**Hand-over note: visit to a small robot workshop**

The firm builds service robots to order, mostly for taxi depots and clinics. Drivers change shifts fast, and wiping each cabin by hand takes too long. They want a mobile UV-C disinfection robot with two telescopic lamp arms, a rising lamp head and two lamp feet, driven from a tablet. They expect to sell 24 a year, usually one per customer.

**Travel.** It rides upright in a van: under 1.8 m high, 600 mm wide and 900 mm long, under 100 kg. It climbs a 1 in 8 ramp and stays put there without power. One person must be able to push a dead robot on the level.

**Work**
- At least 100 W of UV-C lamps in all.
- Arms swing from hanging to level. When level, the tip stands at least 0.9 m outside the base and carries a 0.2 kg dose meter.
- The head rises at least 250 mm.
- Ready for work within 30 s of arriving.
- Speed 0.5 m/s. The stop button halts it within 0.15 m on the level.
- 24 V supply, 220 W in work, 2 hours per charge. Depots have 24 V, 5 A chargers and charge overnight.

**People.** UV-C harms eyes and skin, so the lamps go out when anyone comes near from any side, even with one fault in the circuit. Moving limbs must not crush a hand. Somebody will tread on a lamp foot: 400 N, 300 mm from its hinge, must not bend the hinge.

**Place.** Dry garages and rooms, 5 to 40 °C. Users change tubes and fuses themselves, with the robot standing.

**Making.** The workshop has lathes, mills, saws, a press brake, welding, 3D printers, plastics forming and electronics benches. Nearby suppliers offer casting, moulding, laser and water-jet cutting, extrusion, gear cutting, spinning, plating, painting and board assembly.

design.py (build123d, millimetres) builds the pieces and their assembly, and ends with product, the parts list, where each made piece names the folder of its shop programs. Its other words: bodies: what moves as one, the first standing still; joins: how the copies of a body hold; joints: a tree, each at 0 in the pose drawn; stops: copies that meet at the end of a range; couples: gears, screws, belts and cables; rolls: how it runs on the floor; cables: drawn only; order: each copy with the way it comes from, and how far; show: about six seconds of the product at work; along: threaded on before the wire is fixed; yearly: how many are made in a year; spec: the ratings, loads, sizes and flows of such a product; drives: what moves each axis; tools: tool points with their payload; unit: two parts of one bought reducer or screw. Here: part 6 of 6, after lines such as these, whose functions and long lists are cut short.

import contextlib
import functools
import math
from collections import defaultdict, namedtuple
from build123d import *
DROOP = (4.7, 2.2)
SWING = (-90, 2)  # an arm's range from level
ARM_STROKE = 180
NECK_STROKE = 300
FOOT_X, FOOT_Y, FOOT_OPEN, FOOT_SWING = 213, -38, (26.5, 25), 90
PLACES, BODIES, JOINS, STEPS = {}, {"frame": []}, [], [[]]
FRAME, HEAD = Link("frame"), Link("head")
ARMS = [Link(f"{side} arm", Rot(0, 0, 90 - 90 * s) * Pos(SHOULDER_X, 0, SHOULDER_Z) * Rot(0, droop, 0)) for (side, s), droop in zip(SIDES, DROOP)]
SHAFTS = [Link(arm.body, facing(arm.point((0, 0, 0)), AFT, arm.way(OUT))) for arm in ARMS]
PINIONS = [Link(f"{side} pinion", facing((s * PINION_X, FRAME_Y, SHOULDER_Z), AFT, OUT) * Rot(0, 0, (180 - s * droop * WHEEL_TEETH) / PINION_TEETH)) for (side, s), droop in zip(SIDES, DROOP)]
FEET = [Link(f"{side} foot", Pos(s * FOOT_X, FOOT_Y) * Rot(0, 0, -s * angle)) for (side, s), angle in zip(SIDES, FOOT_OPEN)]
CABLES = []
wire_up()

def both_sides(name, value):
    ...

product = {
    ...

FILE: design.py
    # 24 V battery rail: two pairs of 12 V 15 Ah in series, each with 4 mm2 leads and a 30 A fuse on its strap, 100 from the plus tab. They join behind the fuses, and go through
    #   the main switch (10 mm2) to the fuse box's first bus: charging socket (7.5 A fuse), power board (5 A fuse, and 3 A in the back panel) and contactor. All minus leads meet on its minus bus.
    #   The contactor's coil and both wheel brakes (0.25 A each) run through the stop button and outputs of the power board; the coil also through the switch of each
    #   brake's release lever, so that nothing drives while a brake is lifted by hand. Battery rail, drive rail and 5 V each have a plug of another make.
    #   The coil's plug and those of the bus on motor and lift boards are JST PH, and fit none of the XH sockets of stop button, sensors and barriers.
    # 24 V drive rail, 49 A at the most, on the second bus, behind the contactor (10 mm2): the inverter (7 A, 15 A fuse, 1.5 mm2), the wheel controller (2 x 15 A, 30 A fuse, 4 mm2;
    #   one lead to each hub motor with its Hall wires) and the motor and lift boards (10 A fuses, 1 mm2). Each DRV8870 is limited to its drive's listed peak.
    #   Motor board: both shoulder motors (2.6 A) and slide motors (2 A), each with both channels of its encoder in the same lead, two angle sensors, two slide sensors.
    #   Four light barriers watch the gaps between the folding arms and the uprights. A broken beam or lead blocks that shoulder's lowering input through a gate, before anything
    #   is touched, and the controller raises the arm again. Over the last 30 degrees of folding a shoulder runs at a third of its speed and its limit.
    #   Both shoulder motors have the same lead, and with plus on pin 1 turn clockwise, seen on the shaft's end. That lowers the left arm and raises the right,
    #   so the right one's gate lies on the other input of its bridge.
    #   Lift board: the lift actuator (1.45 A), which homes on its own end switch, and both foot motors (0.42 A) with their encoders and angle sensors.
    #   While neck or slides close a gap their limit is cut to a third (100 and 135 N), and a rise of the measured current backs them off.
    # 5 V logic rail, 4.3 A of 5, from the power board: the computer (display, camera, loudspeakers) and the communication board (range and air sensors, emblem light,
    #   RS-485 to motor and lift boards and presence sensors, serial line to the wheel controller). Four presence sensors look forward, rearward and to each side.
    #   The controller sends them the wheels' speeds and the pose of arms and feet: they take off the Doppler shift of what stands still, and blank the range and angle cells
    #   of the robot's own limbs. Each holds its line high while it sees nobody; without these data it blanks nothing. Two separate sets of gates drop the four lamp relays
    #   and the main relay as soon as one line falls or is broken; a trip latches, and stops the drives only while the lamps are armed. A hardware watchdog drops main relay,
    #   contactor and brakes 0.2 s after the controller's last pulse.
    # 220 V lamp rail, 0.6 A, from the inverter through a T1A 250 V fuse in the back panel, an inrush limiter, the main relay (16 A) and four relays of the power board to four ballasts: left arm,
    #   head, feet, right arm. Two optocouplers report the voltage behind the main relay and behind the four. Before each lighting both stages are tried open, and one that
    #   stays live drops the contactor, and with it the inverter. What lies behind the ballasts is rated 600 V. Each lamp lead has an earth core; frame, trays, head plate, beams and forearm spines each have an earth screw of their own.
    "cables": CABLES,
    "order": STEPS[0],
    "show": [{"move": {**both_sides("slide", lambda k: -ARM_STROKE), **both_sides("foot", lambda k: -FOOT_OPEN[k])}, "seconds": 0.8},
             {"move": both_sides("shoulder", lambda k: SWING[0] + DROOP[k]), "seconds": 1.2},
             {"move": {"roll": 400}, "seconds": 1},
             {"move": {"neck": NECK_STROKE, **both_sides("shoulder", lambda k: DROOP[k]), **both_sides("foot", lambda k: FOOT_SWING - FOOT_OPEN[k])}, "seconds": 1.4},
             {"move": both_sides("slide", lambda k: 0), "seconds": 0.8},
             {"light": True, "seconds": 1}],
    "spec": {"grams": 75000,
             "volts": 24, "watts": 220, "run_hours": 2}}
